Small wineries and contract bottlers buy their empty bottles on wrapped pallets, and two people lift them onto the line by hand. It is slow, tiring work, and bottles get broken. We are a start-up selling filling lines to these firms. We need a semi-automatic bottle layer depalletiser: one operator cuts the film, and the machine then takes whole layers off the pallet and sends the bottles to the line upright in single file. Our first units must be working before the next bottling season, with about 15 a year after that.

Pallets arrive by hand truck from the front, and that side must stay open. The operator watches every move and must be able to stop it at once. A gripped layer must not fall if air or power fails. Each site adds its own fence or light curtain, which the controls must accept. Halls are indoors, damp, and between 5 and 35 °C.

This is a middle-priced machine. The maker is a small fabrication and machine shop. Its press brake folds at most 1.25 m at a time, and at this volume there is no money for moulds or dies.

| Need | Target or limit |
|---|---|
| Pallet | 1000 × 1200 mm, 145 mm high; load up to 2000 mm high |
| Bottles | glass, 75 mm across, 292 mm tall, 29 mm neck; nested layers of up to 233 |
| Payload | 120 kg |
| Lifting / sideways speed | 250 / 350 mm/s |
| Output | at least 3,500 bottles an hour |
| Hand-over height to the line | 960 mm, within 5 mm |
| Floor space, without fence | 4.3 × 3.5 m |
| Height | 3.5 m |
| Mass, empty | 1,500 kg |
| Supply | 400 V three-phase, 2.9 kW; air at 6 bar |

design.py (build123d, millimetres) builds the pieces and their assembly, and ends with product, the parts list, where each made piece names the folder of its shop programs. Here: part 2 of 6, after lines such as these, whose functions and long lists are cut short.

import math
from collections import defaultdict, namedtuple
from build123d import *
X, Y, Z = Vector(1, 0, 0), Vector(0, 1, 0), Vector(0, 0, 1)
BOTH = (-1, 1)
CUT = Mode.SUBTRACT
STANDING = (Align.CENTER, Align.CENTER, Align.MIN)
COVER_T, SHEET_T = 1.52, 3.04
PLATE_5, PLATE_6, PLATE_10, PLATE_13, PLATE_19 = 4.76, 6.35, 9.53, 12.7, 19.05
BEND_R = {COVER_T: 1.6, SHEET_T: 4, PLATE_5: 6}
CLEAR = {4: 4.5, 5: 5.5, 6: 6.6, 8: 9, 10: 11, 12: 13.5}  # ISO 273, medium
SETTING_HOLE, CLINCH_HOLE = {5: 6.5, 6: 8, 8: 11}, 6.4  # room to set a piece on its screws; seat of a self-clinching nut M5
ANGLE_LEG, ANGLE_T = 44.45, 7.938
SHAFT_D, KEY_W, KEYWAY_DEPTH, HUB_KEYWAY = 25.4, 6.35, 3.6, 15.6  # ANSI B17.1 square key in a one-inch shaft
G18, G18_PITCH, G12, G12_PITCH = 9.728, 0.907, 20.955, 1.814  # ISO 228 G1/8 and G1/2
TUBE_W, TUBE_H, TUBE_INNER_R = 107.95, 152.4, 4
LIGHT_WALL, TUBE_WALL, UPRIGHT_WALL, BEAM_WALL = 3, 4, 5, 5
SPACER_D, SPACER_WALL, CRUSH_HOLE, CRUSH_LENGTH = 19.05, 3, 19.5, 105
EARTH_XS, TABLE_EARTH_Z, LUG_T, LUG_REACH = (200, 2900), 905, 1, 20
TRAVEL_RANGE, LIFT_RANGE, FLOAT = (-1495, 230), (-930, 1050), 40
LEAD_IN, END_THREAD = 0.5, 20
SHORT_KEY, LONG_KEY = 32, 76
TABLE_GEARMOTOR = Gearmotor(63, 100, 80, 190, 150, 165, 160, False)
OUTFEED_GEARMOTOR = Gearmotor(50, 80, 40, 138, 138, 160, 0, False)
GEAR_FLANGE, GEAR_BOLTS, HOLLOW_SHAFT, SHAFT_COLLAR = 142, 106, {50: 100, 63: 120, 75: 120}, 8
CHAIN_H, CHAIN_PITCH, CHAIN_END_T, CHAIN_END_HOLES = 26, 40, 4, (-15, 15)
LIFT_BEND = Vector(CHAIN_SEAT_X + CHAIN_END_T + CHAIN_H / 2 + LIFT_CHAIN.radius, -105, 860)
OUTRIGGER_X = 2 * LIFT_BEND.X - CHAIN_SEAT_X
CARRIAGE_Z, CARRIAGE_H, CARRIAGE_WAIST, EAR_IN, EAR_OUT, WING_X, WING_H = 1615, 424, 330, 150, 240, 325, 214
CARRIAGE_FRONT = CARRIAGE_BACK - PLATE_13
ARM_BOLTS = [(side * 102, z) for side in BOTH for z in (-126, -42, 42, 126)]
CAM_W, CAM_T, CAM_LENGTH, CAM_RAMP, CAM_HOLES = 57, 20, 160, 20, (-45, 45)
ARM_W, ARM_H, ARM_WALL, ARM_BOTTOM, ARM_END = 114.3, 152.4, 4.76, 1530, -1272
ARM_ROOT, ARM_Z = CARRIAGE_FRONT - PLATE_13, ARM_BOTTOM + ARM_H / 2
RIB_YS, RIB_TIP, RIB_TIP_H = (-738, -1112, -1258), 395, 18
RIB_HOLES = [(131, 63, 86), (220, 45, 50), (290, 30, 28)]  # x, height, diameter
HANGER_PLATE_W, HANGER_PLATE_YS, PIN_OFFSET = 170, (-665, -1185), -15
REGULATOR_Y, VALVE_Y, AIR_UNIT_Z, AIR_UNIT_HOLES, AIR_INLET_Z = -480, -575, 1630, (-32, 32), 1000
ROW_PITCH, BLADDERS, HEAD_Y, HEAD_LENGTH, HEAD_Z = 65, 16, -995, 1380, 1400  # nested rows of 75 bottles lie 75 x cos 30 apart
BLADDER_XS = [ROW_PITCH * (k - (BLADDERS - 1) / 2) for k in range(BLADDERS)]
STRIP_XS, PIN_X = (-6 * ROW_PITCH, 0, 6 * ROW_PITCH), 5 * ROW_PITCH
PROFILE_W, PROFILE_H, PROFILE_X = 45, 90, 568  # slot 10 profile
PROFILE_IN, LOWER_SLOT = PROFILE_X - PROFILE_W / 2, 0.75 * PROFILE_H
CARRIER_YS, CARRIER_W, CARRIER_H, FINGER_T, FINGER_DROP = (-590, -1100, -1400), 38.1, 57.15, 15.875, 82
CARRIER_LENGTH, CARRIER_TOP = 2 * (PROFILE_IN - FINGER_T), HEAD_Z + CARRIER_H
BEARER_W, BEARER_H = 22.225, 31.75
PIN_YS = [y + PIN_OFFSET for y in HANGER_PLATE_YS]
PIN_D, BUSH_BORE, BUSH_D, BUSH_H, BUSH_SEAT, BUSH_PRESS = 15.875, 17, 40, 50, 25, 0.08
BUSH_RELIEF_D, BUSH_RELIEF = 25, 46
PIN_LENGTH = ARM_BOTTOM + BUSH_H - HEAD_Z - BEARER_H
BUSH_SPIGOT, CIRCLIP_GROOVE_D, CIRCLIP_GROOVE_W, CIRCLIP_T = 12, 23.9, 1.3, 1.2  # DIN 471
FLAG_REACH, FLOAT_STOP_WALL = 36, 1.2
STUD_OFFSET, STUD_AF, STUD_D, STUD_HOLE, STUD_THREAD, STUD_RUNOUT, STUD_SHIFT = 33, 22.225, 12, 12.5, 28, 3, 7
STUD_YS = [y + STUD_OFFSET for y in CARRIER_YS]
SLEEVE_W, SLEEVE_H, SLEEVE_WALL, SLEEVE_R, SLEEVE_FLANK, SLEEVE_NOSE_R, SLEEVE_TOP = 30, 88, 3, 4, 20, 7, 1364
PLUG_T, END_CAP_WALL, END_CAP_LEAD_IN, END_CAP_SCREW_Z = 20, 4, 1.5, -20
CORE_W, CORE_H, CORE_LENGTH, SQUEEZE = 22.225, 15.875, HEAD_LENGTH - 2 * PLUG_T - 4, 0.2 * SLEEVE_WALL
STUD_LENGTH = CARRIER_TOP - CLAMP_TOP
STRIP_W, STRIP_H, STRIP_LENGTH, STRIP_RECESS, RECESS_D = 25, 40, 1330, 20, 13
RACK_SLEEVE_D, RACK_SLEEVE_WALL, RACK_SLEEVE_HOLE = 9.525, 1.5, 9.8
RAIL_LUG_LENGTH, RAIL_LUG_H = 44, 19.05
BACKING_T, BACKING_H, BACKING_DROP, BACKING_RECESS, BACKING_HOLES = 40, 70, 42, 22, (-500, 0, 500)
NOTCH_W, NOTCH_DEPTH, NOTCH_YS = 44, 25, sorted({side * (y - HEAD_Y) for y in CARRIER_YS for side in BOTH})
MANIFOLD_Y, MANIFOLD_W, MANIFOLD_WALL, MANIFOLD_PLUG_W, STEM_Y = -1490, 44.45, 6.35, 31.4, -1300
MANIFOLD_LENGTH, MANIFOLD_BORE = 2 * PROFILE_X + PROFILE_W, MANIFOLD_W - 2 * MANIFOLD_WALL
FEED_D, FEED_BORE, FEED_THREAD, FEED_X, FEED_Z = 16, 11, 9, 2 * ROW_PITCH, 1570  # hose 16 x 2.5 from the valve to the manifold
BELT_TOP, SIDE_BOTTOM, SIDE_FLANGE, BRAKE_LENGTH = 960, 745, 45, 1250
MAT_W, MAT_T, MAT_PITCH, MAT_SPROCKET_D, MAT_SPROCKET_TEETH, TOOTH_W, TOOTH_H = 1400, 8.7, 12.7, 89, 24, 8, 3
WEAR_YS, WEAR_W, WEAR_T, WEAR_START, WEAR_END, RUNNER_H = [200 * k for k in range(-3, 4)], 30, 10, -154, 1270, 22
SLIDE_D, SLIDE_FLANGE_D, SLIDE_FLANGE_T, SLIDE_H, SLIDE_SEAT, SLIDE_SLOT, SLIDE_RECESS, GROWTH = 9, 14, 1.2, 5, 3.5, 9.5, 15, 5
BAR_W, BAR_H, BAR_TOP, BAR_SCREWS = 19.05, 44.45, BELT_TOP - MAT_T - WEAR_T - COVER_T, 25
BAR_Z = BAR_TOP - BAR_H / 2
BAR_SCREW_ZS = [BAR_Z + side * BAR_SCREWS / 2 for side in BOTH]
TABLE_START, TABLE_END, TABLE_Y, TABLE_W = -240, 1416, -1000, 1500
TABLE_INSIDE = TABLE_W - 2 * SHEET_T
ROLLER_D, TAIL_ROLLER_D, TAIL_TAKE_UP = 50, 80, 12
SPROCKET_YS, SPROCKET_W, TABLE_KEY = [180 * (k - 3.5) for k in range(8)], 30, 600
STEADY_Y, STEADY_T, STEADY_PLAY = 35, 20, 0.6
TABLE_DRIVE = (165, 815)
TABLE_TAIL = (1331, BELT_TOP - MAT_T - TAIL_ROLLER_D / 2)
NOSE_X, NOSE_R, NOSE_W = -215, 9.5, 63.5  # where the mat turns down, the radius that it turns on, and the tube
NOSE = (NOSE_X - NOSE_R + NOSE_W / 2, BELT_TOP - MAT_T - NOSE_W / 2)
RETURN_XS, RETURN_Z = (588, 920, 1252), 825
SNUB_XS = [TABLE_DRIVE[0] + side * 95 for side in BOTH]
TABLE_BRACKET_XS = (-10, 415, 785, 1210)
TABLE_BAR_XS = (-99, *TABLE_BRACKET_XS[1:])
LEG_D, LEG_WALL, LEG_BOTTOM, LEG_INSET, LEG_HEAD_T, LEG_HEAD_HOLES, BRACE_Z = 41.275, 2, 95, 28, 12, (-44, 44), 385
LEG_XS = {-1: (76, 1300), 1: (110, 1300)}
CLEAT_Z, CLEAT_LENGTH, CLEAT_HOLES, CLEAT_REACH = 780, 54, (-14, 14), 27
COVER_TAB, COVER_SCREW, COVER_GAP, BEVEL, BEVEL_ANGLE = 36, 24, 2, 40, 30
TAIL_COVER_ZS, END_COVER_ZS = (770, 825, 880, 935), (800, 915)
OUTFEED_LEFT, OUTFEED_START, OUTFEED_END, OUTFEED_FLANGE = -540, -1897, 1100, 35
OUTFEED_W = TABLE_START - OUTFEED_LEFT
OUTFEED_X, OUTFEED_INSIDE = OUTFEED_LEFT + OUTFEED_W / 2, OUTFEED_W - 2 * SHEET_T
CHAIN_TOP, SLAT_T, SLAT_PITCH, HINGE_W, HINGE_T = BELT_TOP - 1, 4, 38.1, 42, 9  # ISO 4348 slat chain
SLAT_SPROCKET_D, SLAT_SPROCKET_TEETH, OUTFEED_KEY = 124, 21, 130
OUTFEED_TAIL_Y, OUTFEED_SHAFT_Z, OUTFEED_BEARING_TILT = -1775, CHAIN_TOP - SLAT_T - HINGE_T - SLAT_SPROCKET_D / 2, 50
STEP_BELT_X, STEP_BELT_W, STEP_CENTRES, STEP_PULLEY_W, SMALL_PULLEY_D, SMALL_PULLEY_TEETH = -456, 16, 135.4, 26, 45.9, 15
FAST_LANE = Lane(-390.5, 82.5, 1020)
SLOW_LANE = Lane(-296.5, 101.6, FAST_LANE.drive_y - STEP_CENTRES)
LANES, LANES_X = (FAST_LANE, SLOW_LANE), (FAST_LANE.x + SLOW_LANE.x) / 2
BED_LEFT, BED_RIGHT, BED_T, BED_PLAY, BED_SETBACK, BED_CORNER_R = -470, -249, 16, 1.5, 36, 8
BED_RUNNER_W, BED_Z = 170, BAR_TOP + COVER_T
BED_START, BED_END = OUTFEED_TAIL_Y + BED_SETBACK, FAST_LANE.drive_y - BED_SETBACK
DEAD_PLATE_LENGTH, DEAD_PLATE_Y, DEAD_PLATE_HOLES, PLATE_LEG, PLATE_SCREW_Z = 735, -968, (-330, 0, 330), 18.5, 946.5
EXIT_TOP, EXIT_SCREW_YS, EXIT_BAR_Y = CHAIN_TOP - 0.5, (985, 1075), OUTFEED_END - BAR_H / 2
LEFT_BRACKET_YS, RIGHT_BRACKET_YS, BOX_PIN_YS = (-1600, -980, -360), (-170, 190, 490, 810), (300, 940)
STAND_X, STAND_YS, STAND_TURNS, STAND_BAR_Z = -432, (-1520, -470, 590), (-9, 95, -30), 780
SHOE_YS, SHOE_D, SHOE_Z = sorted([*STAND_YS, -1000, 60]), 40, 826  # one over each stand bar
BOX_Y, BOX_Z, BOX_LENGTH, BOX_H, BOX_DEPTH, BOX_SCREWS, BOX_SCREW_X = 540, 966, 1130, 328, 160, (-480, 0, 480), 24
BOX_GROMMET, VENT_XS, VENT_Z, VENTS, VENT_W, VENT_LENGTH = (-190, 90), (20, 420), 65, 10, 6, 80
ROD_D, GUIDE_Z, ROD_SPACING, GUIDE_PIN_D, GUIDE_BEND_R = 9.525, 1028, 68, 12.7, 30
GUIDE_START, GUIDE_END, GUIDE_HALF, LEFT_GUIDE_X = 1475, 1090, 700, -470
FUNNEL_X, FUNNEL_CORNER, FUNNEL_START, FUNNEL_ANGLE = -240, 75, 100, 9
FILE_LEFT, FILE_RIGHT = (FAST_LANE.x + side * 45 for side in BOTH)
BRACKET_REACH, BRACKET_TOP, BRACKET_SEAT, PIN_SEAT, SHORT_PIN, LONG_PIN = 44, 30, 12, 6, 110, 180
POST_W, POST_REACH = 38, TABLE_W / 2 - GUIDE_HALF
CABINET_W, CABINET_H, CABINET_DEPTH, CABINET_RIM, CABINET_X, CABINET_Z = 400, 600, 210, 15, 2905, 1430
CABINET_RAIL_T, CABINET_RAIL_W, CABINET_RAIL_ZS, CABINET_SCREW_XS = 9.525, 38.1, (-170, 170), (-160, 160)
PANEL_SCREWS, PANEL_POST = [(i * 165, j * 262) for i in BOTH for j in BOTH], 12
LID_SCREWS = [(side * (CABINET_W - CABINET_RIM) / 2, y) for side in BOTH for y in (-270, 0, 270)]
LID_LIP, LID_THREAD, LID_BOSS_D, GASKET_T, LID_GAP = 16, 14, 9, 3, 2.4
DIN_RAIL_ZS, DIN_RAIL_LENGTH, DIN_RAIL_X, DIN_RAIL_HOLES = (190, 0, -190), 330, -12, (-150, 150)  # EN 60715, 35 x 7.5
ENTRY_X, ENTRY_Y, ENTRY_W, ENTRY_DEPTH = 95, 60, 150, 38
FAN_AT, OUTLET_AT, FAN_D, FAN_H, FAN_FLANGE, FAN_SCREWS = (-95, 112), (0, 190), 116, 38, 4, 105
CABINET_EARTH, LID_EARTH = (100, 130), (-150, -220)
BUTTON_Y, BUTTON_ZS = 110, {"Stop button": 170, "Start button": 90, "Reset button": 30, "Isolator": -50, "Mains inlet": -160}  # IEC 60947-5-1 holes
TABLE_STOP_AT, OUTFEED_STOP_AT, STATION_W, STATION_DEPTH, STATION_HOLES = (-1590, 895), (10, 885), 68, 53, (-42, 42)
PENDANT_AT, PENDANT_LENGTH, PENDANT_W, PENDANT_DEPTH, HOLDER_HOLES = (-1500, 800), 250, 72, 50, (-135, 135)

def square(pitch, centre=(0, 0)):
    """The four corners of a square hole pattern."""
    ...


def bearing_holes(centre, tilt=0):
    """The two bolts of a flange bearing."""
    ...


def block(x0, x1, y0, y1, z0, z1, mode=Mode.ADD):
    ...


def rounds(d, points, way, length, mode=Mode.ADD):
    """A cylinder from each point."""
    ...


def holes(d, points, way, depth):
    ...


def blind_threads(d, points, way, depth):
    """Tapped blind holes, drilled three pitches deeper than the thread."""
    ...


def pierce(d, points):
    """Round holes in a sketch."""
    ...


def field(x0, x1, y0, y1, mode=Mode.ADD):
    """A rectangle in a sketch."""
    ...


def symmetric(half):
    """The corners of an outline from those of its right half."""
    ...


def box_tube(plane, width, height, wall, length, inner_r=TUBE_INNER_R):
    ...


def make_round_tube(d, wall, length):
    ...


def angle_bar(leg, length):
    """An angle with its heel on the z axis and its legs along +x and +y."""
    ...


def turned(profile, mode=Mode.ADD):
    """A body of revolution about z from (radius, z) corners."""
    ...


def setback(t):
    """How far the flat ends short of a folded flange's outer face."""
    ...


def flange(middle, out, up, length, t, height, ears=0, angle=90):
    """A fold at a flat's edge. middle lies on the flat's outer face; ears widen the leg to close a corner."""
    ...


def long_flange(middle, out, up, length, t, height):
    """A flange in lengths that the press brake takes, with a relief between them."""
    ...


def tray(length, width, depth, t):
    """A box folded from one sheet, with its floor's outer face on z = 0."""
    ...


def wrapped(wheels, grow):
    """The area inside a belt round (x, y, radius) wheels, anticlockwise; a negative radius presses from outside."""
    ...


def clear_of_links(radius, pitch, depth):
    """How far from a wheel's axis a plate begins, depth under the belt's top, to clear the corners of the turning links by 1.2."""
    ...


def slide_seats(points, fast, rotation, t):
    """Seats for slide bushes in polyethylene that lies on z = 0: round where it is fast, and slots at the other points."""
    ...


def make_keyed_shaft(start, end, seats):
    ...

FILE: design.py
def make_outrigger():
    """Reaches from the carriage's right wing to the moving end of the lift's energy chain."""
    height, reach = 60, LIFT_BEND.Y - CARRIAGE_FRONT + PLATE_5
    with BuildPart() as outrigger:
        block(WING_X - 16 - OUTRIGGER_X, -BEND_R[PLATE_5], 0, PLATE_5, -height / 2, height / 2)
        flange((-BEND_R[PLATE_5], 0, 0), X, Y, height, PLATE_5, reach + 30)
        holes(5, [(0, reach + y, 0) for y in CHAIN_END_HOLES], X, PLATE_5)
    return outrigger.part


def make_switch_cam():
    ramp = CAM_W * math.tan(math.radians(CAM_RAMP))
    with BuildPart() as cam:
        with BuildSketch(Plane.YZ):
            Polygon((0, -CAM_LENGTH / 2), (CAM_W, ramp - CAM_LENGTH / 2), (CAM_W, CAM_LENGTH / 2 - ramp), (0, CAM_LENGTH / 2), align=None)
            pierce(CLEAR[6], [(PLATE_13 / 2 + 2, z) for z in CAM_HOLES])
        extrude(amount=-CAM_T)
    return cam.part


def make_root_plate():
    with BuildPart() as plate:
        with BuildSketch(Plane.XZ):
            RectangleRounded(250, CARRIAGE_WAIST - 10, 8)
            pierce(CLEAR[12], ARM_BOLTS)
            pierce(70, [(0, ARM_Z - CARRIAGE_Z)])  # vents the arm
        extrude(amount=PLATE_13)
    return plate.part


def make_arm_beam():
    with BuildPart() as beam:
        box_tube(Plane.XZ, ARM_W, ARM_H, ARM_WALL, ARM_ROOT - ARM_END)
        holes(5, [(-ARM_W / 2, at + y - ARM_ROOT, AIR_UNIT_Z - ARM_Z) for at in (REGULATOR_Y, VALVE_Y) for y in AIR_UNIT_HOLES], X, ARM_WALL)
        holes(5, [(ARM_W / 2, VALVE_Y + y - ARM_ROOT, AIR_UNIT_Z - ARM_Z) for y in AIR_UNIT_HOLES], -X, ARM_WALL)
    return beam.part


def make_arm_cap():
    with BuildPart() as cap:
        with BuildSketch(Plane.XZ):
            RectangleRounded(ARM_W, ARM_H, TUBE_INNER_R + ARM_WALL)
        extrude(amount=SHEET_T)
    return cap.part


def make_root_web():
    with BuildPart() as web:
        with BuildSketch(Plane.YZ):
            Polygon((0, -140), (0, 165), (-100, 160), (-205, 62), (-205, -62), (-90, -118), align=None)
            fillet(vertices().filter_by(lambda corner: corner.X < -1), 40)
        extrude(amount=PLATE_6 / 2, both=True)
    return web.part


def make_arm_rib():
    with BuildPart() as rib:
        with BuildSketch(Plane.XZ):
            Polygon((ARM_W / 2, 0), (RIB_TIP, 0), (RIB_TIP, RIB_TIP_H), (ARM_W / 2, ARM_H - 2), align=None)
            for x, z, d in RIB_HOLES:
                pierce(d, [(x, z)])
        extrude(amount=PLATE_6 / 2, both=True)
    return rib.part


def make_hanger_plate():
    """Lies under the ribs and carries two of the head's four bushes."""
    with BuildPart() as plate:
        with BuildSketch():
            RectangleRounded(2 * RIB_TIP, HANGER_PLATE_W, 8)
            with Locations((-170, 0), (170, 0)):
                RectangleRounded(180, 100, 30, mode=CUT)
            pierce(BUSH_SEAT, [(side * PIN_X, PIN_OFFSET) for side in BOTH])
            pierce(12, [(side * PIN_X, PIN_OFFSET + FLAG_REACH) for side in BOTH])  # M12 x 1 for the float sensors
        extrude(amount=-PLATE_6)
    return plate.part


def make_float_bush():
    """Pressed into a hanger plate, with a circlip under it. Its short, loose land lets the pin lean 4 degrees without binding."""
    spigot = (BUSH_SEAT + BUSH_PRESS) / 2
    with BuildPart() as bush:
        turned([(BUSH_BORE / 2, -BUSH_SPIGOT), (spigot - LEAD_IN, -BUSH_SPIGOT), (spigot, LEAD_IN - BUSH_SPIGOT), (spigot, 0),
                (BUSH_D / 2, 0), (BUSH_D / 2, BUSH_H), (BUSH_BORE / 2, BUSH_H)])
        holes(BUSH_RELIEF_D, [(0, 0, BUSH_H)], -Z, BUSH_RELIEF)
        add(make_ring(BUSH_D, CIRCLIP_GROOVE_D, -PLATE_6 - CIRCLIP_GROOVE_W, -PLATE_6), mode=CUT)
    return bush.part


# ---------------------------------------------------------------- head

def make_float_pin():
    with BuildPart() as pin:
        Cylinder(PIN_D / 2, PIN_LENGTH, align=STANDING)
        chamfer(edges().filter_by(GeomType.CIRCLE), LEAD_IN)
        blind_threads(8, [(0, 0, 0)], Z, END_THREAD)
        blind_threads(8, [(0, 0, PIN_LENGTH)], -Z, END_THREAD)
    return pin.part


def make_float_stop():
    return make_round_tube(SPACER_D, FLOAT_STOP_WALL, PIN_LENGTH - BUSH_H - BUSH_SPIGOT - FLOAT)


def make_float_flag():
    """A pin's collar, with a tongue that leaves its sensor when that corner of the head lands."""
    with BuildPart() as flag:
        with BuildSketch():
            with Locations((0, FLAG_REACH / 2)):
                SlotCenterToCenter(FLAG_REACH, 36, rotation=90)
            Circle(CLEAR[8] / 2, mode=CUT)
        extrude(amount=PLATE_5)
    return flag.part


def make_carrier_bar():
    with BuildPart() as bar:
        box_tube(Plane.YZ.offset(-CARRIER_LENGTH / 2), CARRIER_W, CARRIER_H, LIGHT_WALL, CARRIER_LENGTH)
        holes(CLEAR[6], [(x, 0, 0) for x in STRIP_XS], Z, CARRIER_H)
        holes(RACK_SLEEVE_HOLE, [(x, 0, 0) for x in STRIP_XS], -Z, CARRIER_H)
    return bar.part


def make_carrier_end():
    """Closes a carrier and reaches down a side rail. An outer bladder pushes with 7 kN; three screws in line with that take 2.8 kN at most."""
    with BuildPart() as end:
        block(-CARRIER_W / 2, CARRIER_W / 2, -FINGER_DROP, CARRIER_H, 0, FINGER_T)
        holes(CLEAR[8], [(0, -LOWER_SLOT, 0)], Z, FINGER_T)
    return end.part


def make_bearer(bay):
    """Joins two carrier bars; a float pin stands on its origin, and is set in line with its bush."""
    back, front = (y - PIN_YS[bay] for y in CARRIER_YS[bay:bay + 2])
    with BuildPart() as bearer:
        block(-BEARER_W / 2, BEARER_W / 2, front + CARRIER_W / 2, back - CARRIER_W / 2, 0, BEARER_H)
        holes(SETTING_HOLE[8], [(0, 0, 0)], Z, BEARER_H)
    return bearer.part


def make_long_bearer():
    return make_bearer(0)


def make_short_bearer():
    return make_bearer(1)


def make_pitch_rack():
    """In its slots each bladder is set to its row; other sizes of bottle take other racks."""
    with BuildPart() as rack:
        with BuildSketch():
            field(-CARRIER_LENGTH / 2 + 10, CARRIER_LENGTH / 2 - 10, -CARRIER_W / 2, STUD_OFFSET + 17)
            fillet(vertices(), 4)
            pierce(CLEAR[6], [(x, 0) for x in STRIP_XS])
            with Locations(*[(x, STUD_OFFSET) for x in BLADDER_XS]):
                SlotCenterToCenter(2 * STUD_SHIFT, STUD_HOLE, mode=CUT)
        extrude(amount=PLATE_10)
    return rack.part


def make_rack_sleeve():
    """Reaches through a stop strip to the carrier's top wall, so that a rack's screw clamps only metal."""
    return make_round_tube(RACK_SLEEVE_D, RACK_SLEEVE_WALL, STRIP_H - STRIP_RECESS + CARRIER_H - LIGHT_WALL)


def make_rail_lug():
    """Welded to a carrier's end; a side rail hangs from it."""
    with BuildPart() as lug:
        block(0, RAIL_LUG_LENGTH, -CARRIER_W / 2, CARRIER_W / 2, 0, RAIL_LUG_H)
        holes(CLEAR[8], [(PROFILE_W / 2, 0, 0)], Z, RAIL_LUG_H)
    return lug.part


SLOT_HALF = [(4.5, -13), (10, -8.5), (10, -4.5), (5, -4.5), (5, 0)]


def make_side_rail():
    mouths = [Pos(0, side * PROFILE_H / 2) * Rot(Z=90 - side * 90) for side in BOTH]
    mouths += [Pos(side * PROFILE_W / 2, up * PROFILE_H / 4) * Rot(Z=-side * 90) for side in BOTH for up in BOTH]
    with BuildPart() as rail:
        with BuildSketch(Plane.XZ):
            RectangleRounded(PROFILE_W, PROFILE_H, 3)
            with Locations(*mouths):
                Polygon(*symmetric(SLOT_HALF), align=None, mode=CUT)
            pierce(10.2, [(0, side * PROFILE_H / 4) for side in BOTH])
            RectangleRounded(PROFILE_W - 8, 18, 2, mode=CUT)
        extrude(amount=HEAD_LENGTH / 2, both=True)
    return rail.part


def sliding_holes(d, ys, z0, z1):
    """Holes in a polyethylene strip along y: round at the middle one of three screws, where it is fast, and slots at the others."""
    first, fast, last = ys
    holes(d, [(0, fast, z0)], Z, z1 - z0)
    with BuildSketch(Plane.XY.offset(z0)) as slots:
        with Locations((0, first), (0, last)):
            SlotCenterToCenter(2 * GROWTH, d, rotation=90)
    extrude(slots.sketch, z1 - z0, mode=CUT)


def make_stop_strip():
    """Lands on a row of bottle mouths and sets how deep the bladders reach."""
    ys = [y - HEAD_Y for y in CARRIER_YS]
    with BuildPart() as strip:
        block(-STRIP_W / 2, STRIP_W / 2, -STRIP_LENGTH / 2, STRIP_LENGTH / 2, -STRIP_H, 0)
        sliding_holes(RACK_SLEEVE_HOLE, ys, -STRIP_H, 0)
        sliding_holes(RECESS_D, ys, -STRIP_H, STRIP_RECESS - STRIP_H)
    return strip.part


def make_backing_strip():
    """Lies on a side rail and backs an outer bladder, which has necks on one side only. Its end screws are only hand-tight, so that it can slide."""
    with BuildPart() as strip:
        block(-BACKING_DROP, BACKING_H - BACKING_DROP, -STRIP_LENGTH / 2, STRIP_LENGTH / 2, 0, BACKING_T)
        sliding_holes(CLEAR[6], BACKING_HOLES, 0, BACKING_T)
        sliding_holes(RECESS_D, BACKING_HOLES, BACKING_T - BACKING_RECESS, BACKING_T)
        with Locations(*[(0, y, 0) for y in NOTCH_YS]):
            Box(2 * BACKING_H, NOTCH_W, 2 * NOTCH_DEPTH, mode=CUT)  # for the carriers' ends, left or right
    return strip.part


def sleeve_section(inset):
    """The deflated bladder across, with its flat back on y = 0. Its narrow nose finds the gap between necks that stand 11 aside."""
    corner, flank = SLEEVE_W / 2 - SLEEVE_R, (0, -SLEEVE_FLANK, SLEEVE_W / 2)
    return wrapped([(corner, -SLEEVE_R, SLEEVE_R), (-corner, -SLEEVE_R, SLEEVE_R), flank, (0, SLEEVE_NOSE_R - SLEEVE_H, SLEEVE_NOSE_R), flank], -inset)


STUD_POINTS, STEM_POINT = [(0, y - HEAD_Y, 0) for y in STUD_YS], (0, STEM_Y - HEAD_Y, 0)


def make_bladder_sleeve():
    """Hose with a polyester ply good for 40 N/mm. At 1 bar it bears 3.1, so air rounds the sleeve and doesn't stretch it."""
    with BuildPart() as sleeve:  # the wall without its ply
        with BuildSketch(Plane.XZ):
            add(sleeve_section(0))
            add(sleeve_section(SLEEVE_WALL), mode=CUT)
        extrude(amount=HEAD_LENGTH / 2, both=True)
        holes(STUD_HOLE, STUD_POINTS, -Z, SLEEVE_WALL)
        holes(10, [STEM_POINT], -Z, SLEEVE_WALL)
    return sleeve.part


def make_bladder_core():
    """Lies wholly inside the sleeve, between the plugs."""
    with BuildPart() as core:
        block(-CORE_W / 2, CORE_W / 2, -CORE_LENGTH / 2, CORE_LENGTH / 2, -CORE_H, 0)
        holes(STUD_D, STUD_POINTS, -Z, CORE_H)
        holes(G18, [STEM_POINT], -Z, CORE_H)
    return core.part


def make_clamp_strip():
    """The studs draw it down and squeeze the sleeve's back against the core, which seals all four holes."""
    with BuildPart() as strip:
        with BuildSketch():
            field(SLEEVE_R - SLEEVE_W / 2, SLEEVE_W / 2 - SLEEVE_R, min(STUD_YS) - HEAD_Y - 20, max(STUD_YS) - HEAD_Y + 20)
            fillet(vertices(), 6)
            pierce(STUD_HOLE, STUD_POINTS)
            pierce(10, [STEM_POINT])
        extrude(amount=-SHEET_T)
    return strip.part


def make_bladder_plug():
    """Fills the whole bore at a sleeve's end, which is y = 0."""
    with BuildPart() as plug:
        with BuildSketch(Plane.XZ):
            add(sleeve_section(SLEEVE_WALL))
        extrude(amount=PLUG_T, dir=-Y)
        blind_threads(6, [(0, 0, END_CAP_SCREW_Z)], -Y, 12)
    return plug.part


def make_bladder_cap():
    """Pushed over a sleeve's end, it squeezes the wall by a fifth onto the plug all round, so that air can't peel it off."""
    with BuildPart() as cap:
        with BuildSketch(Plane.XZ.offset(-END_CAP_WALL)):
            add(sleeve_section(SQUEEZE - END_CAP_WALL))
        extrude(amount=END_CAP_WALL + PLUG_T, dir=-Y)
        with BuildSketch(Plane.XZ):
            add(sleeve_section(SQUEEZE))
        extrude(amount=PLUG_T, dir=-Y, mode=CUT)
        chamfer(faces().sort_by(Axis.Y)[0].inner_wires()[0].edges(), END_CAP_LEAD_IN)
        holes(CLEAR[6], [(0, 0, END_CAP_SCREW_Z)], Y, END_CAP_WALL)
    return cap.part


def make_hanger_stud():
    """Its threads run out without a groove. In steel of class 8.8 the thread alone bears 60 N m; a bladder beside a missing row puts 50 on it."""
    half, radius = STUD_LENGTH / 2, STUD_D / 2
    end = [(0, half), (radius, half), (radius, half + STUD_THREAD - 1), (radius - 1, half + STUD_THREAD), (0, half + STUD_THREAD)]
    with BuildPart() as stud:
        with BuildSketch():
            RegularPolygon(STUD_AF / 2, 6, major_radius=False)
        extrude(amount=half, both=True)
        for side in BOTH:
            turned([(r, side * z) for r, z in end])
    return stud.part


def make_manifold():
    with BuildPart() as manifold:
        with BuildSketch(Plane.YZ):
            Rectangle(MANIFOLD_W, MANIFOLD_W)
            Rectangle(MANIFOLD_BORE, MANIFOLD_BORE, mode=CUT)
        extrude(amount=MANIFOLD_LENGTH / 2, both=True)
        holes(G18, [(x, 0, MANIFOLD_W / 2) for x in BLADDER_XS], -Z, MANIFOLD_WALL)
        holes(G12, [(FEED_X, 0, MANIFOLD_W / 2)], -Z, MANIFOLD_WALL)
        holes(CLEAR[8], [(side * PROFILE_X, 0, MANIFOLD_W / 2) for side in BOTH], -Z, MANIFOLD_W)
    return manifold.part


def make_manifold_plug():
    with BuildPart() as plug:
        Box(PROFILE_W, MANIFOLD_PLUG_W, MANIFOLD_PLUG_W)
        Hole(CLEAR[8] / 2)
    return plug.part


# ---------------------------------------------------------------- table

def make_table_side(side):
    """A channel with its outer face on y = 0; side is -1 at the front and 1 at the back."""
    inward, low, high = Y * -side, SIDE_BOTTOM + setback(SHEET_T), BELT_TOP - setback(SHEET_T)
    top_start = TABLE_START if side < 0 else FUNNEL_X + FUNNEL_CORNER  # bottles pass over the back corner
    with BuildPart() as channel:
        with BuildSketch(Plane.XZ):
            field(TABLE_START, TABLE_END, low, high)
            pierce(CLEAR[8], [(x, z) for x in {*TABLE_BAR_XS, *TABLE_BRACKET_XS} for z in BAR_SCREW_ZS])
            pierce(CLEAR[8], [(NOSE[0], NOSE[1] + up * BAR_SCREWS / 2) for up in BOTH])
            pierce(CLEAR[8], [*[(x, RETURN_Z) for x in SNUB_XS], *[(TABLE_START + CLEAT_REACH, CLEAT_Z + z) for z in CLEAT_HOLES]])
            pierce(CLEAR[10], bearing_holes(TABLE_DRIVE))
            pierce(CLINCH_HOLE, [(TABLE_END + setback(COVER_T) - COVER_SCREW, z) for z in TAIL_COVER_ZS])
            with Locations(*[(x, RETURN_Z) for x in RETURN_XS]):
                SlotOverall(50, CLEAR[8], rotation=90, mode=CUT)
            with Locations(TABLE_TAIL):
                SlotCenterToCenter(2 * TAIL_TAKE_UP, CLEAR[8], mode=CUT)
            if side < 0:
                pierce(30, [TABLE_DRIVE])
                pierce(CLEAR[10], square(GEAR_BOLTS, TABLE_DRIVE))
            else:
                pierce(CLEAR[6], [(EARTH_XS[0], TABLE_EARTH_Z)])
        extrude(amount=SHEET_T, dir=inward)
        for start, z, out in ((top_start, high, Z), (TABLE_START, low, -Z)):
            long_flange(((start + TABLE_END) / 2, 0, z), out, inward, TABLE_END - start, SHEET_T, SIDE_FLANGE)
        holes(CLEAR[8], [(leg + x, -side * LEG_INSET, SIDE_BOTTOM) for leg in LEG_XS[side] for x in LEG_HEAD_HOLES], Z, SHEET_T)
    return channel.part


def make_table_front():
    return make_table_side(-1)


def make_table_back():
    return make_table_side(1)


def cross_bar(length):
    """A flat bar on edge along x, with two screws in each end."""
    Box(length, BAR_W, BAR_H)
    for side in BOTH:
        blind_threads(8, [(side * length / 2, 0, up * BAR_SCREWS / 2) for up in BOTH], X * -side, END_THREAD)


def make_table_bar():
    with BuildPart() as bar:
        cross_bar(TABLE_INSIDE)
        blind_threads(6, [(x, 0, BAR_H / 2) for x in WEAR_YS], -Z, 14)
        holes(CLEAR[8], [(STEADY_Y, -BAR_W / 2, z - BAR_Z) for z in BAR_SCREW_ZS], Y, BAR_W)
    return bar.part


STEADY_ENDS = [x - side * BAR_W / 2 for side, x in zip(BOTH, TABLE_BAR_XS)]


def make_shaft_steady():
    """A plain bearing between two table bars, which keeps the belt's pull from bowing the drive shaft."""
    (x, z), (left, right), lobe, belly, foot = TABLE_DRIVE, STEADY_ENDS, 35, BAR_TOP - 68, BAR_TOP - BAR_H
    with BuildPart() as steady:
        with BuildSketch(Plane.XZ):
            Polygon((left, BAR_TOP), (left, foot), (SNUB_XS[0], belly), (x - lobe, belly), (x - lobe, z - lobe), (x + lobe, z - lobe),
                    (x + lobe, belly), (SNUB_XS[1], belly), (right, foot), (right, BAR_TOP), align=None)
            fillet(vertices().filter_by(lambda corner: abs(corner.X - x) < 2 * lobe), 30)
            pierce(SHAFT_D + STEADY_PLAY, [TABLE_DRIVE])
        extrude(amount=STEADY_T / 2, both=True)
        for side, end in zip(BOTH, STEADY_ENDS):
            blind_threads(8, [(end, 0, height) for height in BAR_SCREW_ZS], X * -side, 24)
    return steady.part


WEAR_SCREWS = [(x, 0) for x in TABLE_BAR_XS]


def make_deck_runner():
    """A channel under a wear strip, whose back lies on the table bars. A layer puts 0.21 N/mm on it, and the longest span sags 0.2."""
    half = WEAR_W / 2 - setback(COVER_T)
    with BuildPart() as runner:
        block(WEAR_START, WEAR_END, -half, half, -COVER_T, 0)
        for start, end in zip(TABLE_BAR_XS, TABLE_BAR_XS[1:]):
            for side in BOTH:
                flange(((start + end) / 2, side * half, 0), Y * side, -Z, end - start - BAR_W - 2, COVER_T, RUNNER_H)
        holes(CLEAR[6], WEAR_SCREWS, -Z, COVER_T)
    return runner.part


def make_wear_strip():
    with BuildPart() as strip:
        block(WEAR_START, WEAR_END, -WEAR_W / 2, WEAR_W / 2, 0, WEAR_T)
        slide_seats(WEAR_SCREWS, WEAR_SCREWS[-1], 0, WEAR_T)
    return strip.part


def make_slide_bush():
    """Screwed down tight, it leaves 0.3 between its flange and the polyethylene."""
    with BuildPart() as bush:
        Cylinder(SLIDE_D / 2, SLIDE_H, align=STANDING)
        rounds(SLIDE_FLANGE_D, [(0, 0, SLIDE_H)], -Z, SLIDE_FLANGE_T)
        holes(CLEAR[6], [(0, 0, 0)], Z, SLIDE_H)
    return bush.part


NOSE_LENGTH = TABLE_INSIDE - 2 * PLATE_10


def make_nose_tube():
    """The mat slides round its two left corners, which have the radius of a 19 nose bar."""
    with BuildPart() as tube:
        box_tube(Plane.YZ.offset(-NOSE_LENGTH / 2), NOSE_W, NOSE_W, LIGHT_WALL, NOSE_LENGTH, NOSE_R - LIGHT_WALL)
        holes(7, [(0, 0, -NOSE_W / 2)], Z, LIGHT_WALL)  # vent and drain
    return tube.part


def make_nose_end():
    with BuildPart() as end:
        with BuildSketch():
            RectangleRounded(NOSE_W, NOSE_W, NOSE_R)
            pierce(8, [(up * BAR_SCREWS / 2, 0) for up in BOTH])
        extrude(amount=PLATE_10)
    return end.part


SHAFT_PLAY = 2  # from a conveyor shaft's end to the side
SPROCKET_SEATS = [(side * (SPROCKET_YS[4] + SPROCKET_YS[-1]) / 2, TABLE_KEY) for side in BOTH]
TABLE_SEATS = [*SPROCKET_SEATS, (TABLE_W / 2 + TABLE_GEARMOTOR.reach, LONG_KEY)]
OUTFEED_SEATS = [(OUTFEED_X - (FAST_LANE.x + STEP_BELT_X) / 2, OUTFEED_KEY), (OUTFEED_W / 2 + SHEET_T + OUTFEED_GEARMOTOR.reach, LONG_KEY)]
SLOW_SEATS = [(OUTFEED_X - x, SHORT_KEY) for x in (SLOW_LANE.x, STEP_BELT_X)]

def make_table_drive_shaft():
    return make_keyed_shaft(SHAFT_PLAY - TABLE_INSIDE / 2, TABLE_SEATS[-1][0] + HOLLOW_SHAFT[63] / 2, TABLE_SEATS)


COVER_TOP = BELT_TOP + COVER_GAP + COVER_T


def cover_wall(span, top, screw_zs):
    """Closes a conveyor's end: a wall on y = 0 with a tab outside each side. Gives the length of its top edge."""
    half = span / 2 - BEND_R[COVER_T]
    block(-half, half, 0, COVER_T, SIDE_BOTTOM, top)
    holes(2 * COVER_T, [(side * half, 0, top) for side in BOTH], Y, COVER_T)  # corner reliefs
    for side in BOTH:
        flange((side * half, 0, (SIDE_BOTTOM + top - COVER_T) / 2), X * side, Y, top - COVER_T - SIDE_BOTTOM, COVER_T, COVER_TAB)
        holes(CLEAR[5], [(side * span / 2, COVER_SCREW, z) for z in screw_zs], X * side, COVER_T)
    return 2 * (half - COVER_T)


def make_tail_cover():
    top = COVER_TOP - setback(COVER_T)
    with BuildPart() as cover:
        long_flange((0, 0, top), Z, Y, cover_wall(TABLE_W, top, TAIL_COVER_ZS), COVER_T, 70)
        for (y, z), screws in ((TABLE_STOP_AT, STATION_HOLES), (PENDANT_AT, HOLDER_HOLES)):
            holes(CLINCH_HOLE, [(y - TABLE_Y + x, 0, z) for x in screws], Y, COVER_T)
    return cover.part


def make_cleat():
    with BuildPart() as cleat:
        angle_bar(ANGLE_LEG, CLEAT_LENGTH)
        holes(8, [(CLEAT_REACH, 0, z) for z in CLEAT_HOLES], Y, ANGLE_T)
        holes(8, [(0, CLEAT_REACH, z) for z in CLEAT_HOLES], X, ANGLE_T)
    return cleat.part


BRACE_SEAT, STAND_BOTTOM, STAND_TOP = 26, 112, STAND_BAR_Z - BAR_H / 2


def make_table_leg():
    return make_round_tube(LEG_D, LEG_WALL, SIDE_BOTTOM - LEG_HEAD_T - LEG_BOTTOM)


def make_leg_brace():
    return make_round_tube(LEG_D, LEG_WALL, TABLE_W - 2 * LEG_INSET - 2 * BRACE_SEAT)


def make_stand_tube():
    return make_round_tube(LEG_D, LEG_WALL, STAND_TOP - LEG_HEAD_T - STAND_BOTTOM)


# ---------------------------------------------------------------- outfeed

BED_BAR_YS = (*LEFT_BRACKET_YS, *RIGHT_BRACKET_YS)
STAND_SCREWS = [(y, STAND_BAR_Z + side * BAR_SCREWS / 2) for y in STAND_YS for side in BOTH]
EXIT_BAR_SCREWS = [(EXIT_BAR_Y + side * BAR_SCREWS / 2, STAND_BAR_Z) for side in BOTH]
OUTFEED_DRIVE = (FAST_LANE.drive_y, OUTFEED_SHAFT_Z)
OUTFEED_BEARING_SCREWS = [hole for lane in LANES for hole in bearing_holes((lane.drive_y, OUTFEED_SHAFT_Z), -OUTFEED_BEARING_TILT)]
DEAD_PLATE_YS = [DEAD_PLATE_Y + side * (DEAD_PLATE_LENGTH + 1) / 2 for side in BOTH]  # two lengths for the press brake
PLATE_SCREW_YS = [*[middle + y for middle in DEAD_PLATE_YS for y in DEAD_PLATE_HOLES], *EXIT_SCREW_YS]
BEVEL_DROP, INNER_FACE = BEVEL * math.tan(math.radians(BEVEL_ANGLE)), TABLE_START - SHEET_T
CLEAT_SCREWS = [(TABLE_Y + side * (TABLE_INSIDE / 2 - CLEAT_REACH), CLEAT_Z + z) for side in BOTH for z in CLEAT_HOLES]


def outfeed_side(inward, top):
    """The web and bottom flange that both sides have, with the outer face on x = 0."""
    low = SIDE_BOTTOM + setback(SHEET_T)
    with BuildSketch(Plane.YZ) as web:
        field(OUTFEED_START, OUTFEED_END, low, top)
        with Locations((OUTFEED_START, BELT_TOP)):
            Polygon((0, 0), (0, -BEVEL_DROP), (BEVEL, 0), align=None, mode=CUT)
        pierce(CLEAR[8], [(OUTFEED_TAIL_Y, OUTFEED_SHAFT_Z), *EXIT_BAR_SCREWS])
        pierce(CLEAR[8], [(y, z) for y in BED_BAR_YS for z in BAR_SCREW_ZS] + STAND_SCREWS + [(y, SHOE_Z) for y in SHOE_YS])
        pierce(CLEAR[10], OUTFEED_BEARING_SCREWS)
        pierce(CLINCH_HOLE, [(OUTFEED_START - setback(COVER_T) + COVER_SCREW, z) for z in END_COVER_ZS])
    extrude(web.sketch, SHEET_T, dir=inward)
    long_flange((0, (OUTFEED_START + OUTFEED_END) / 2, low), -Z, inward, OUTFEED_END - OUTFEED_START, SHEET_T, OUTFEED_FLANGE)


def make_outfeed_outer_side():
    high, start = BELT_TOP - setback(SHEET_T), OUTFEED_START + BEVEL
    with BuildPart() as side:
        outfeed_side(X, high)
        long_flange((0, (start + OUTFEED_END) / 2, high), Z, X, OUTFEED_END - start, SHEET_T, OUTFEED_FLANGE)
        holes(30, [(0, *OUTFEED_DRIVE)], X, SHEET_T)
        holes(CLEAR[10], [(0, y, z) for y, z in square(GEAR_BOLTS, OUTFEED_DRIVE)], X, SHEET_T)
    return side.part


def make_outfeed_inner_side():
    with BuildPart() as side:
        outfeed_side(-X, CHAIN_TOP - SLAT_T)
        holes(CLEAR[8], [(0, y, z) for y, z in CLEAT_SCREWS], -X, SHEET_T)
        holes(CLINCH_HOLE, [(0, y, PLATE_SCREW_Z) for y in PLATE_SCREW_YS], -X, SHEET_T)
        holes(CLINCH_HOLE, [(0, OUTFEED_STOP_AT[0] + y, OUTFEED_STOP_AT[1]) for y in STATION_HOLES], -X, SHEET_T)
    return side.part


def make_bed_bar():
    with BuildPart() as bar:
        cross_bar(OUTFEED_INSIDE)
        blind_threads(6, [(LANES_X - OUTFEED_X, 0, BAR_H / 2)], -Z, 16)
    return bar.part


def make_stand_bar():
    with BuildPart() as bar:
        cross_bar(OUTFEED_INSIDE)
        blind_threads(8, [(STAND_X - OUTFEED_X + x, 0, -BAR_H / 2) for x in LEG_HEAD_HOLES], Z, END_THREAD)
    return bar.part


SLAT_SEAT, HINGE_PLAY = BED_Z + BED_T - CHAIN_TOP + SLAT_T, 0.5
BED_GROOVES = [(FAST_LANE.x - FAST_LANE.width / 2 - BED_PLAY, BED_RIGHT + 2, SLAT_SEAT),  # from x, to x, depth
               *[(lane.x - HINGE_W / 2 - HINGE_PLAY, lane.x + HINGE_W / 2 + HINGE_PLAY, SLAT_SEAT + HINGE_T + 1) for lane in LANES]]
BED_CORNER = (SLOW_LANE.x - SLOW_LANE.width / 2 - BED_PLAY, SLOW_LANE.drive_y - BED_SETBACK)
BED_SCREWS = [(LANES_X, y) for y in BED_BAR_YS]
BED_FAST = BED_SCREWS[2]


def make_bed_runner():
    """A channel under the chain bed, whose back lies on the bed bars; it keeps the chains level with the dead plates."""
    half = BED_RUNNER_W / 2 - setback(COVER_T)
    with BuildPart() as runner:
        block(LANES_X - half, LANES_X + half, BED_BAR_YS[0] - BAR_W / 2, BED_BAR_YS[-1] + BAR_W / 2, -COVER_T, 0)
        for start, end in zip(BED_BAR_YS, BED_BAR_YS[1:]):
            for side in BOTH:
                flange((LANES_X + side * half, (start + end) / 2, 0), X * side, -Z, end - start - BAR_W - 2, COVER_T, RUNNER_H)
        holes(CLEAR[6], BED_SCREWS, -Z, COVER_T)
    return runner.part


def make_chain_bed():
    """Its outer shoulder lies 1.7 under the slats, so that bottles stand on the chains alone."""
    with BuildPart() as bed:
        block(BED_LEFT, BED_RIGHT, BED_START, BED_END, 0, BED_T)
        with BuildSketch():
            with Locations(BED_CORNER):
                RectangleRounded(OUTFEED_W, OUTFEED_W, BED_CORNER_R, align=Align.MIN)  # where the inner chain turns down
        extrude(amount=BED_T, mode=CUT)
        for left, right, depth in BED_GROOVES:
            block(left, right, BED_START, BED_END, BED_T - depth, BED_T, CUT)
        slide_seats(BED_SCREWS, BED_FAST, 90, BED_T)
    return bed.part


PLATE_FOLD = INNER_FACE + BEND_R[COVER_T]


def make_dead_plate():
    """Fills the 31 between mat and chain, flush with the chain; a bottle's base spans that, and is driven all the way over."""
    tip = NOSE_X - clear_of_links(NOSE_R + MAT_T, MAT_PITCH, BELT_TOP - CHAIN_TOP + COVER_T)
    with BuildPart() as plate:
        block(PLATE_FOLD, tip, -DEAD_PLATE_LENGTH / 2, DEAD_PLATE_LENGTH / 2, CHAIN_TOP - COVER_T, CHAIN_TOP)
        flange((PLATE_FOLD, 0, CHAIN_TOP), -X, -Z, DEAD_PLATE_LENGTH, COVER_T, PLATE_LEG)
        holes(SETTING_HOLE[5], [(INNER_FACE, y, PLATE_SCREW_Z) for y in DEAD_PLATE_HOLES], -X, COVER_T)
    return plate.part


def make_exit_plate():
    """Takes the file from the outer chain to the next conveyor, and covers both sprockets."""
    left, right, end = OUTFEED_LEFT + OUTFEED_FLANGE + 1, INNER_FACE - setback(COVER_T), OUTFEED_END - BEND_R[COVER_T]
    tip, start = (lane.drive_y + clear_of_links(CHAIN_TOP - OUTFEED_SHAFT_Z, SLAT_PITCH, CHAIN_TOP - EXIT_TOP + COVER_T) for lane in LANES)
    outer, inner = (FAST_LANE.x + side * (FAST_LANE.width / 2 + BED_PLAY) for side in BOTH)
    with BuildPart() as plate:
        with BuildSketch(Plane.XY.offset(EXIT_TOP)):
            field(left, right, tip, end)
            field(left, outer, BED_END + GROWTH, end)
            field(inner, right, start, end)
            pierce(2 * COVER_T, [(right, end)])  # corner relief
        extrude(amount=-COVER_T)
        flange((right, (start + end - COVER_T) / 2, EXIT_TOP), X, -Z, end - COVER_T - start, COVER_T, PLATE_LEG)
        flange(((left + right - COVER_T) / 2, end, EXIT_TOP), Y, -Z, right - COVER_T - left, COVER_T, EXIT_TOP - STAND_BAR_Z + BAR_W)
        holes(SETTING_HOLE[5], [(INNER_FACE, y, PLATE_SCREW_Z) for y in EXIT_SCREW_YS], -X, COVER_T)
        holes(SETTING_HOLE[6], [(LANES_X, OUTFEED_END, STAND_BAR_Z)], Y, COVER_T)
    return plate.part


def make_return_shoe():
    with BuildPart() as shoe:
        rounds(SHOE_D, [(-OUTFEED_INSIDE / 2, 0, 0)], X, OUTFEED_INSIDE)
        for side in BOTH:
            blind_threads(8, [(side * OUTFEED_INSIDE / 2, 0, 0)], X * -side, END_THREAD)
    return shoe.part


def make_outfeed_drive_shaft():
    return make_keyed_shaft(SHAFT_PLAY - OUTFEED_INSIDE / 2, OUTFEED_SEATS[1][0] + HOLLOW_SHAFT[50] / 2, OUTFEED_SEATS)


def make_slow_shaft():
    return make_keyed_shaft(SHAFT_PLAY - OUTFEED_INSIDE / 2, OUTFEED_INSIDE / 2 - SHAFT_PLAY, SLOW_SEATS)


def make_outfeed_tail_shaft():
    """Stands still; each chain has an idler of its own on it."""
    with BuildPart() as shaft:
        Cylinder(SHAFT_D / 2, OUTFEED_INSIDE)
        chamfer(edges().filter_by(GeomType.CIRCLE), LEAD_IN)
        for side in BOTH:
            blind_threads(8, [(0, 0, side * OUTFEED_INSIDE / 2)], Z * -side, END_THREAD)
    return shaft.part


def make_end_cover():
    radius, angles = setback(COVER_T), (90 - BEVEL_ANGLE, BEVEL_ANGLE)
    lower, upper = (radius * math.tan(math.radians(angle / 2)) for angle in angles)
    top, half_slope = COVER_TOP - BEVEL_DROP - lower, radius + math.hypot(BEVEL, BEVEL_DROP) / 2
    with BuildPart() as cover:
        length = cover_wall(OUTFEED_W, top, END_COVER_ZS)
        block(-length / 2, length / 2, BEVEL + upper, 125, COVER_TOP - COVER_T, COVER_TOP)
        flange((0, 0, top), Z, Y, length, COVER_T, half_slope, angle=angles[0])
        flange((0, BEVEL + upper, COVER_TOP), -Y, -Z, length, COVER_T, half_slope, angle=angles[1])
    return cover.part


def make_box_back():
    """The drive box's wall toward the conveyor, with the face that lies on the outer side on x = 0."""
    half, length = BOX_H / 2 - COVER_T - setback(SHEET_T), BOX_LENGTH - 6
    with BuildPart() as back:
        with BuildSketch(Plane.YZ):
            field(BOX_Y - length / 2, BOX_Y + length / 2, BOX_Z - half, BOX_Z + half)
            pierce(CLEAR[8], [(y, z) for y in RIGHT_BRACKET_YS[1:] for z in BAR_SCREW_ZS] + [(y, SHOE_Z) for y in SHOE_YS[3:]])
            pierce(CLEAR[10], square(GEAR_BOLTS, OUTFEED_DRIVE) + OUTFEED_BEARING_SCREWS)
            pierce(CLEAR[6], [(y, GUIDE_Z) for y in BOX_PIN_YS])
            pierce(30, [OUTFEED_DRIVE])
        extrude(amount=-SHEET_T)
        for side in BOTH:
            flange((0, BOX_Y, BOX_Z + side * half), Z * side, -X, length, SHEET_T, OUTFEED_FLANGE)
        holes(CLINCH_HOLE, [(-BOX_SCREW_X, BOX_Y + y, BOX_Z + BOX_H / 2) for y in BOX_SCREWS], -Z, BOX_H)
    return back.part


def make_drive_box():
    """The motor's cooling air comes in by slots in the floor behind its fan, and leaves by those under the worm box."""
    with BuildPart() as box:
        tray(BOX_LENGTH, BOX_H, BOX_DEPTH, COVER_T)
        holes(CLEAR[5], [(x, BOX_H / 2, BOX_DEPTH - BOX_SCREW_X) for x in BOX_SCREWS], -Y, BOX_H)
        holes(20, [(BOX_GROMMET[0], -BOX_H / 2, BOX_GROMMET[1])], Y, COVER_T)
        with BuildSketch(Plane.XZ.offset(BOX_H / 2)):
            with Locations(*[(x, VENT_Z) for x in VENT_XS]), GridLocations(2 * VENT_W, 0, VENTS, 1):
                SlotOverall(VENT_LENGTH, VENT_W, rotation=90)
        extrude(amount=COVER_T, dir=Y, mode=CUT)
    return box.part


# ---------------------------------------------------------------- side guides

FUNNEL_SLOPE = math.tan(math.radians(FUNNEL_ANGLE))
FUNNEL_END = FUNNEL_START + (FUNNEL_X - FILE_RIGHT) / FUNNEL_SLOPE
STEP_START = FUNNEL_START - (FILE_LEFT - LEFT_GUIDE_X) / FUNNEL_SLOPE  # a step that brings the file onto the outer chain
OUTER_GUIDE = [(GUIDE_START, TABLE_Y - GUIDE_HALF), (LEFT_GUIDE_X, TABLE_Y - GUIDE_HALF), (LEFT_GUIDE_X, STEP_START),
               (FILE_LEFT, FUNNEL_START), (FILE_LEFT, GUIDE_END)]
INNER_GUIDE = [(GUIDE_START, TABLE_Y + GUIDE_HALF), (FUNNEL_X + FUNNEL_CORNER, TABLE_Y + GUIDE_HALF),
               (FUNNEL_X, TABLE_Y + GUIDE_HALF + FUNNEL_CORNER), (FUNNEL_X, FUNNEL_START), (FILE_RIGHT, FUNNEL_END), (FILE_RIGHT, GUIDE_END)]


def make_guide_rod(corners):
    with BuildPart() as rod:
        with BuildLine() as path:
            FilletPolyline(*corners, radius=GUIDE_BEND_R)
        with BuildSketch(Plane(corners[0], z_dir=-X)):
            Circle(ROD_D / 2)
        sweep(path=path.line)
        chamfer(faces().filter_by(GeomType.PLANE).edges(), LEAD_IN)
    return rod.part


def make_outer_guide_rod():
    return make_guide_rod(OUTER_GUIDE)


def make_inner_guide_rod():
    return make_guide_rod(INNER_GUIDE)


def make_guide_pin(length):
    with BuildPart() as pin:
        rounds(GUIDE_PIN_D, [(0, -PIN_SEAT, 0)], -Y, length)
        blind_threads(6, [(0, -PIN_SEAT, 0)], -Y, 14)
    return pin.part


def make_short_pin():
    return make_guide_pin(SHORT_PIN)


def make_long_pin():
    return make_guide_pin(LONG_PIN)


def make_fixed_pin(reach):
    with BuildPart() as pin:
        add(make_guide_pin(reach - PIN_SEAT))
        blind_threads(6, [(0, -reach, 0)], Y, 16)
    return pin.part


def make_box_pin():
    return make_fixed_pin(FILE_LEFT - OUTFEED_LEFT)


def make_post_pin():
    return make_fixed_pin(POST_REACH)


def make_guide_post():
    """Holds the table's back guide, which isn't adjustable, and leaves the lift belts 60 to pass."""
    with BuildPart() as post:
        with BuildSketch(Plane.XZ):
            field(-POST_W / 2, POST_W / 2, BAR_SCREW_ZS[0] - 14, GUIDE_Z + 14)
            fillet(vertices(), 6)
            pierce(CLEAR[8], [(0, z) for z in BAR_SCREW_ZS])
            pierce(CLEAR[6], [(0, GUIDE_Z)])
        extrude(amount=-PLATE_6)
    return post.part


# ---------------------------------------------------------------- control cabinet
# A standard IP66 enclosure, ordered with its cut-outs. It lies on its back: z points to the lid and y down.

def make_cabinet():
    lid_screws, panel_screws = [(x, y, CABINET_DEPTH) for x, y in LID_SCREWS], [(x, y, COVER_T) for x, y in PANEL_SCREWS]
    with BuildPart() as cabinet:
        with Locations((0, 0, CABINET_DEPTH / 2)):
            Box(CABINET_W, CABINET_H, CABINET_DEPTH)
            fillet(edges().filter_by(Axis.Z), 3)
            Box(CABINET_W - 2 * COVER_T, CABINET_H - 2 * COVER_T, CABINET_DEPTH - 2 * COVER_T, mode=CUT)
            Box(CABINET_W - 2 * CABINET_RIM, CABINET_H - 2 * CABINET_RIM, CABINET_DEPTH, align=STANDING, mode=CUT)
        rounds(LID_BOSS_D, lid_screws, -Z, LID_THREAD + 2)
        holes(5, lid_screws, -Z, LID_THREAD)
        rounds(14, panel_screws, Z, PANEL_POST)
        holes(6, panel_screws, Z, PANEL_POST)
        holes(CLEAR[8], [(x, y, 0) for x in CABINET_SCREW_XS for y in CABINET_RAIL_ZS], Z, COVER_T)
        holes(CLEAR[6], [(-CABINET_W / 2, *CABINET_EARTH)], X, COVER_T)
        holes(22.5, [(CABINET_W / 2, -z, BUTTON_Y) for z in BUTTON_ZS.values()], -X, COVER_T)
        holes(FAN_D, [(FAN_AT[0], CABINET_H / 2, FAN_AT[1])], -Y, COVER_T)
        holes(CLEAR[4], [(x, CABINET_H / 2, z) for x, z in square(FAN_SCREWS, FAN_AT)], -Y, COVER_T)
        with Locations((ENTRY_X, CABINET_H / 2, ENTRY_Y)):
            Box(ENTRY_W, 2 * COVER_T, ENTRY_DEPTH, mode=CUT)
    return cabinet.part


LID_Y = CABINET_DEPTH + LID_GAP + COVER_T


def make_cabinet_lid():
    with BuildPart() as lid:
        with BuildSketch():
            RectangleRounded(CABINET_W + 6, CABINET_H + 6, 5)
        extrude(amount=LID_LIP)
        offset(amount=-COVER_T, openings=faces().sort_by(Axis.Z)[-1])
        rounds(LID_BOSS_D, LID_SCREWS, Z, COVER_T + LID_GAP)
        holes(CLEAR[5], LID_SCREWS, Z, LID_LIP)
        holes(CLEAR[6], [LID_EARTH], Z, COVER_T)
        holes(FAN_D, [OUTLET_AT], Z, COVER_T)
        holes(CLEAR[4], square(FAN_SCREWS, OUTLET_AT), Z, COVER_T)
    return lid.part


def make_lid_gasket():
    with BuildPart() as gasket:
        with BuildSketch():
            RectangleRounded(CABINET_W, CABINET_H, 3)
            Rectangle(CABINET_W - 2 * CABINET_RIM, CABINET_H - 2 * CABINET_RIM, mode=CUT)
            pierce(LID_BOSS_D, LID_SCREWS)
        extrude(amount=GASKET_T)
    return gasket.part


def make_mounting_panel():
    with BuildPart() as panel:
        with BuildSketch():
            RectangleRounded(CABINET_W - 40, CABINET_H - 45, 5)
            pierce(CLEAR[6], PANEL_SCREWS)
            pierce(5, [(DIN_RAIL_X + x, -z) for x in DIN_RAIL_HOLES for z in DIN_RAIL_ZS])
        extrude(amount=PLATE_6)
    return panel.part


# ---------------------------------------------------------------- bought: screws and nuts

def shank(d, length):
    turned([(0, -length), (d / 2 - 0.6, -length), (d / 2, 0.6 - length), (d / 2, 0), (0, 0)])


def hexagon(across, z0, z1, mode=Mode.ADD):
    with BuildSketch(Plane.XY.offset(z0)) as section:
        RegularPolygon(across / 2, 6, major_radius=False)
    extrude(section.sketch, z1 - z0, mode=mode)


def make_cap_screw(d, length):
    head, key = {4: (7, 3), 5: (8.5, 4), 6: (10, 5), 8: (13, 6), 10: (16, 8), 12: (18, 10)}[d]
    with BuildPart() as screw:  # ISO 4762
        Cylinder(head / 2, d, align=STANDING)
        shank(d, length)
        hexagon(key, 0.45 * d, d, CUT)
    return screw.part
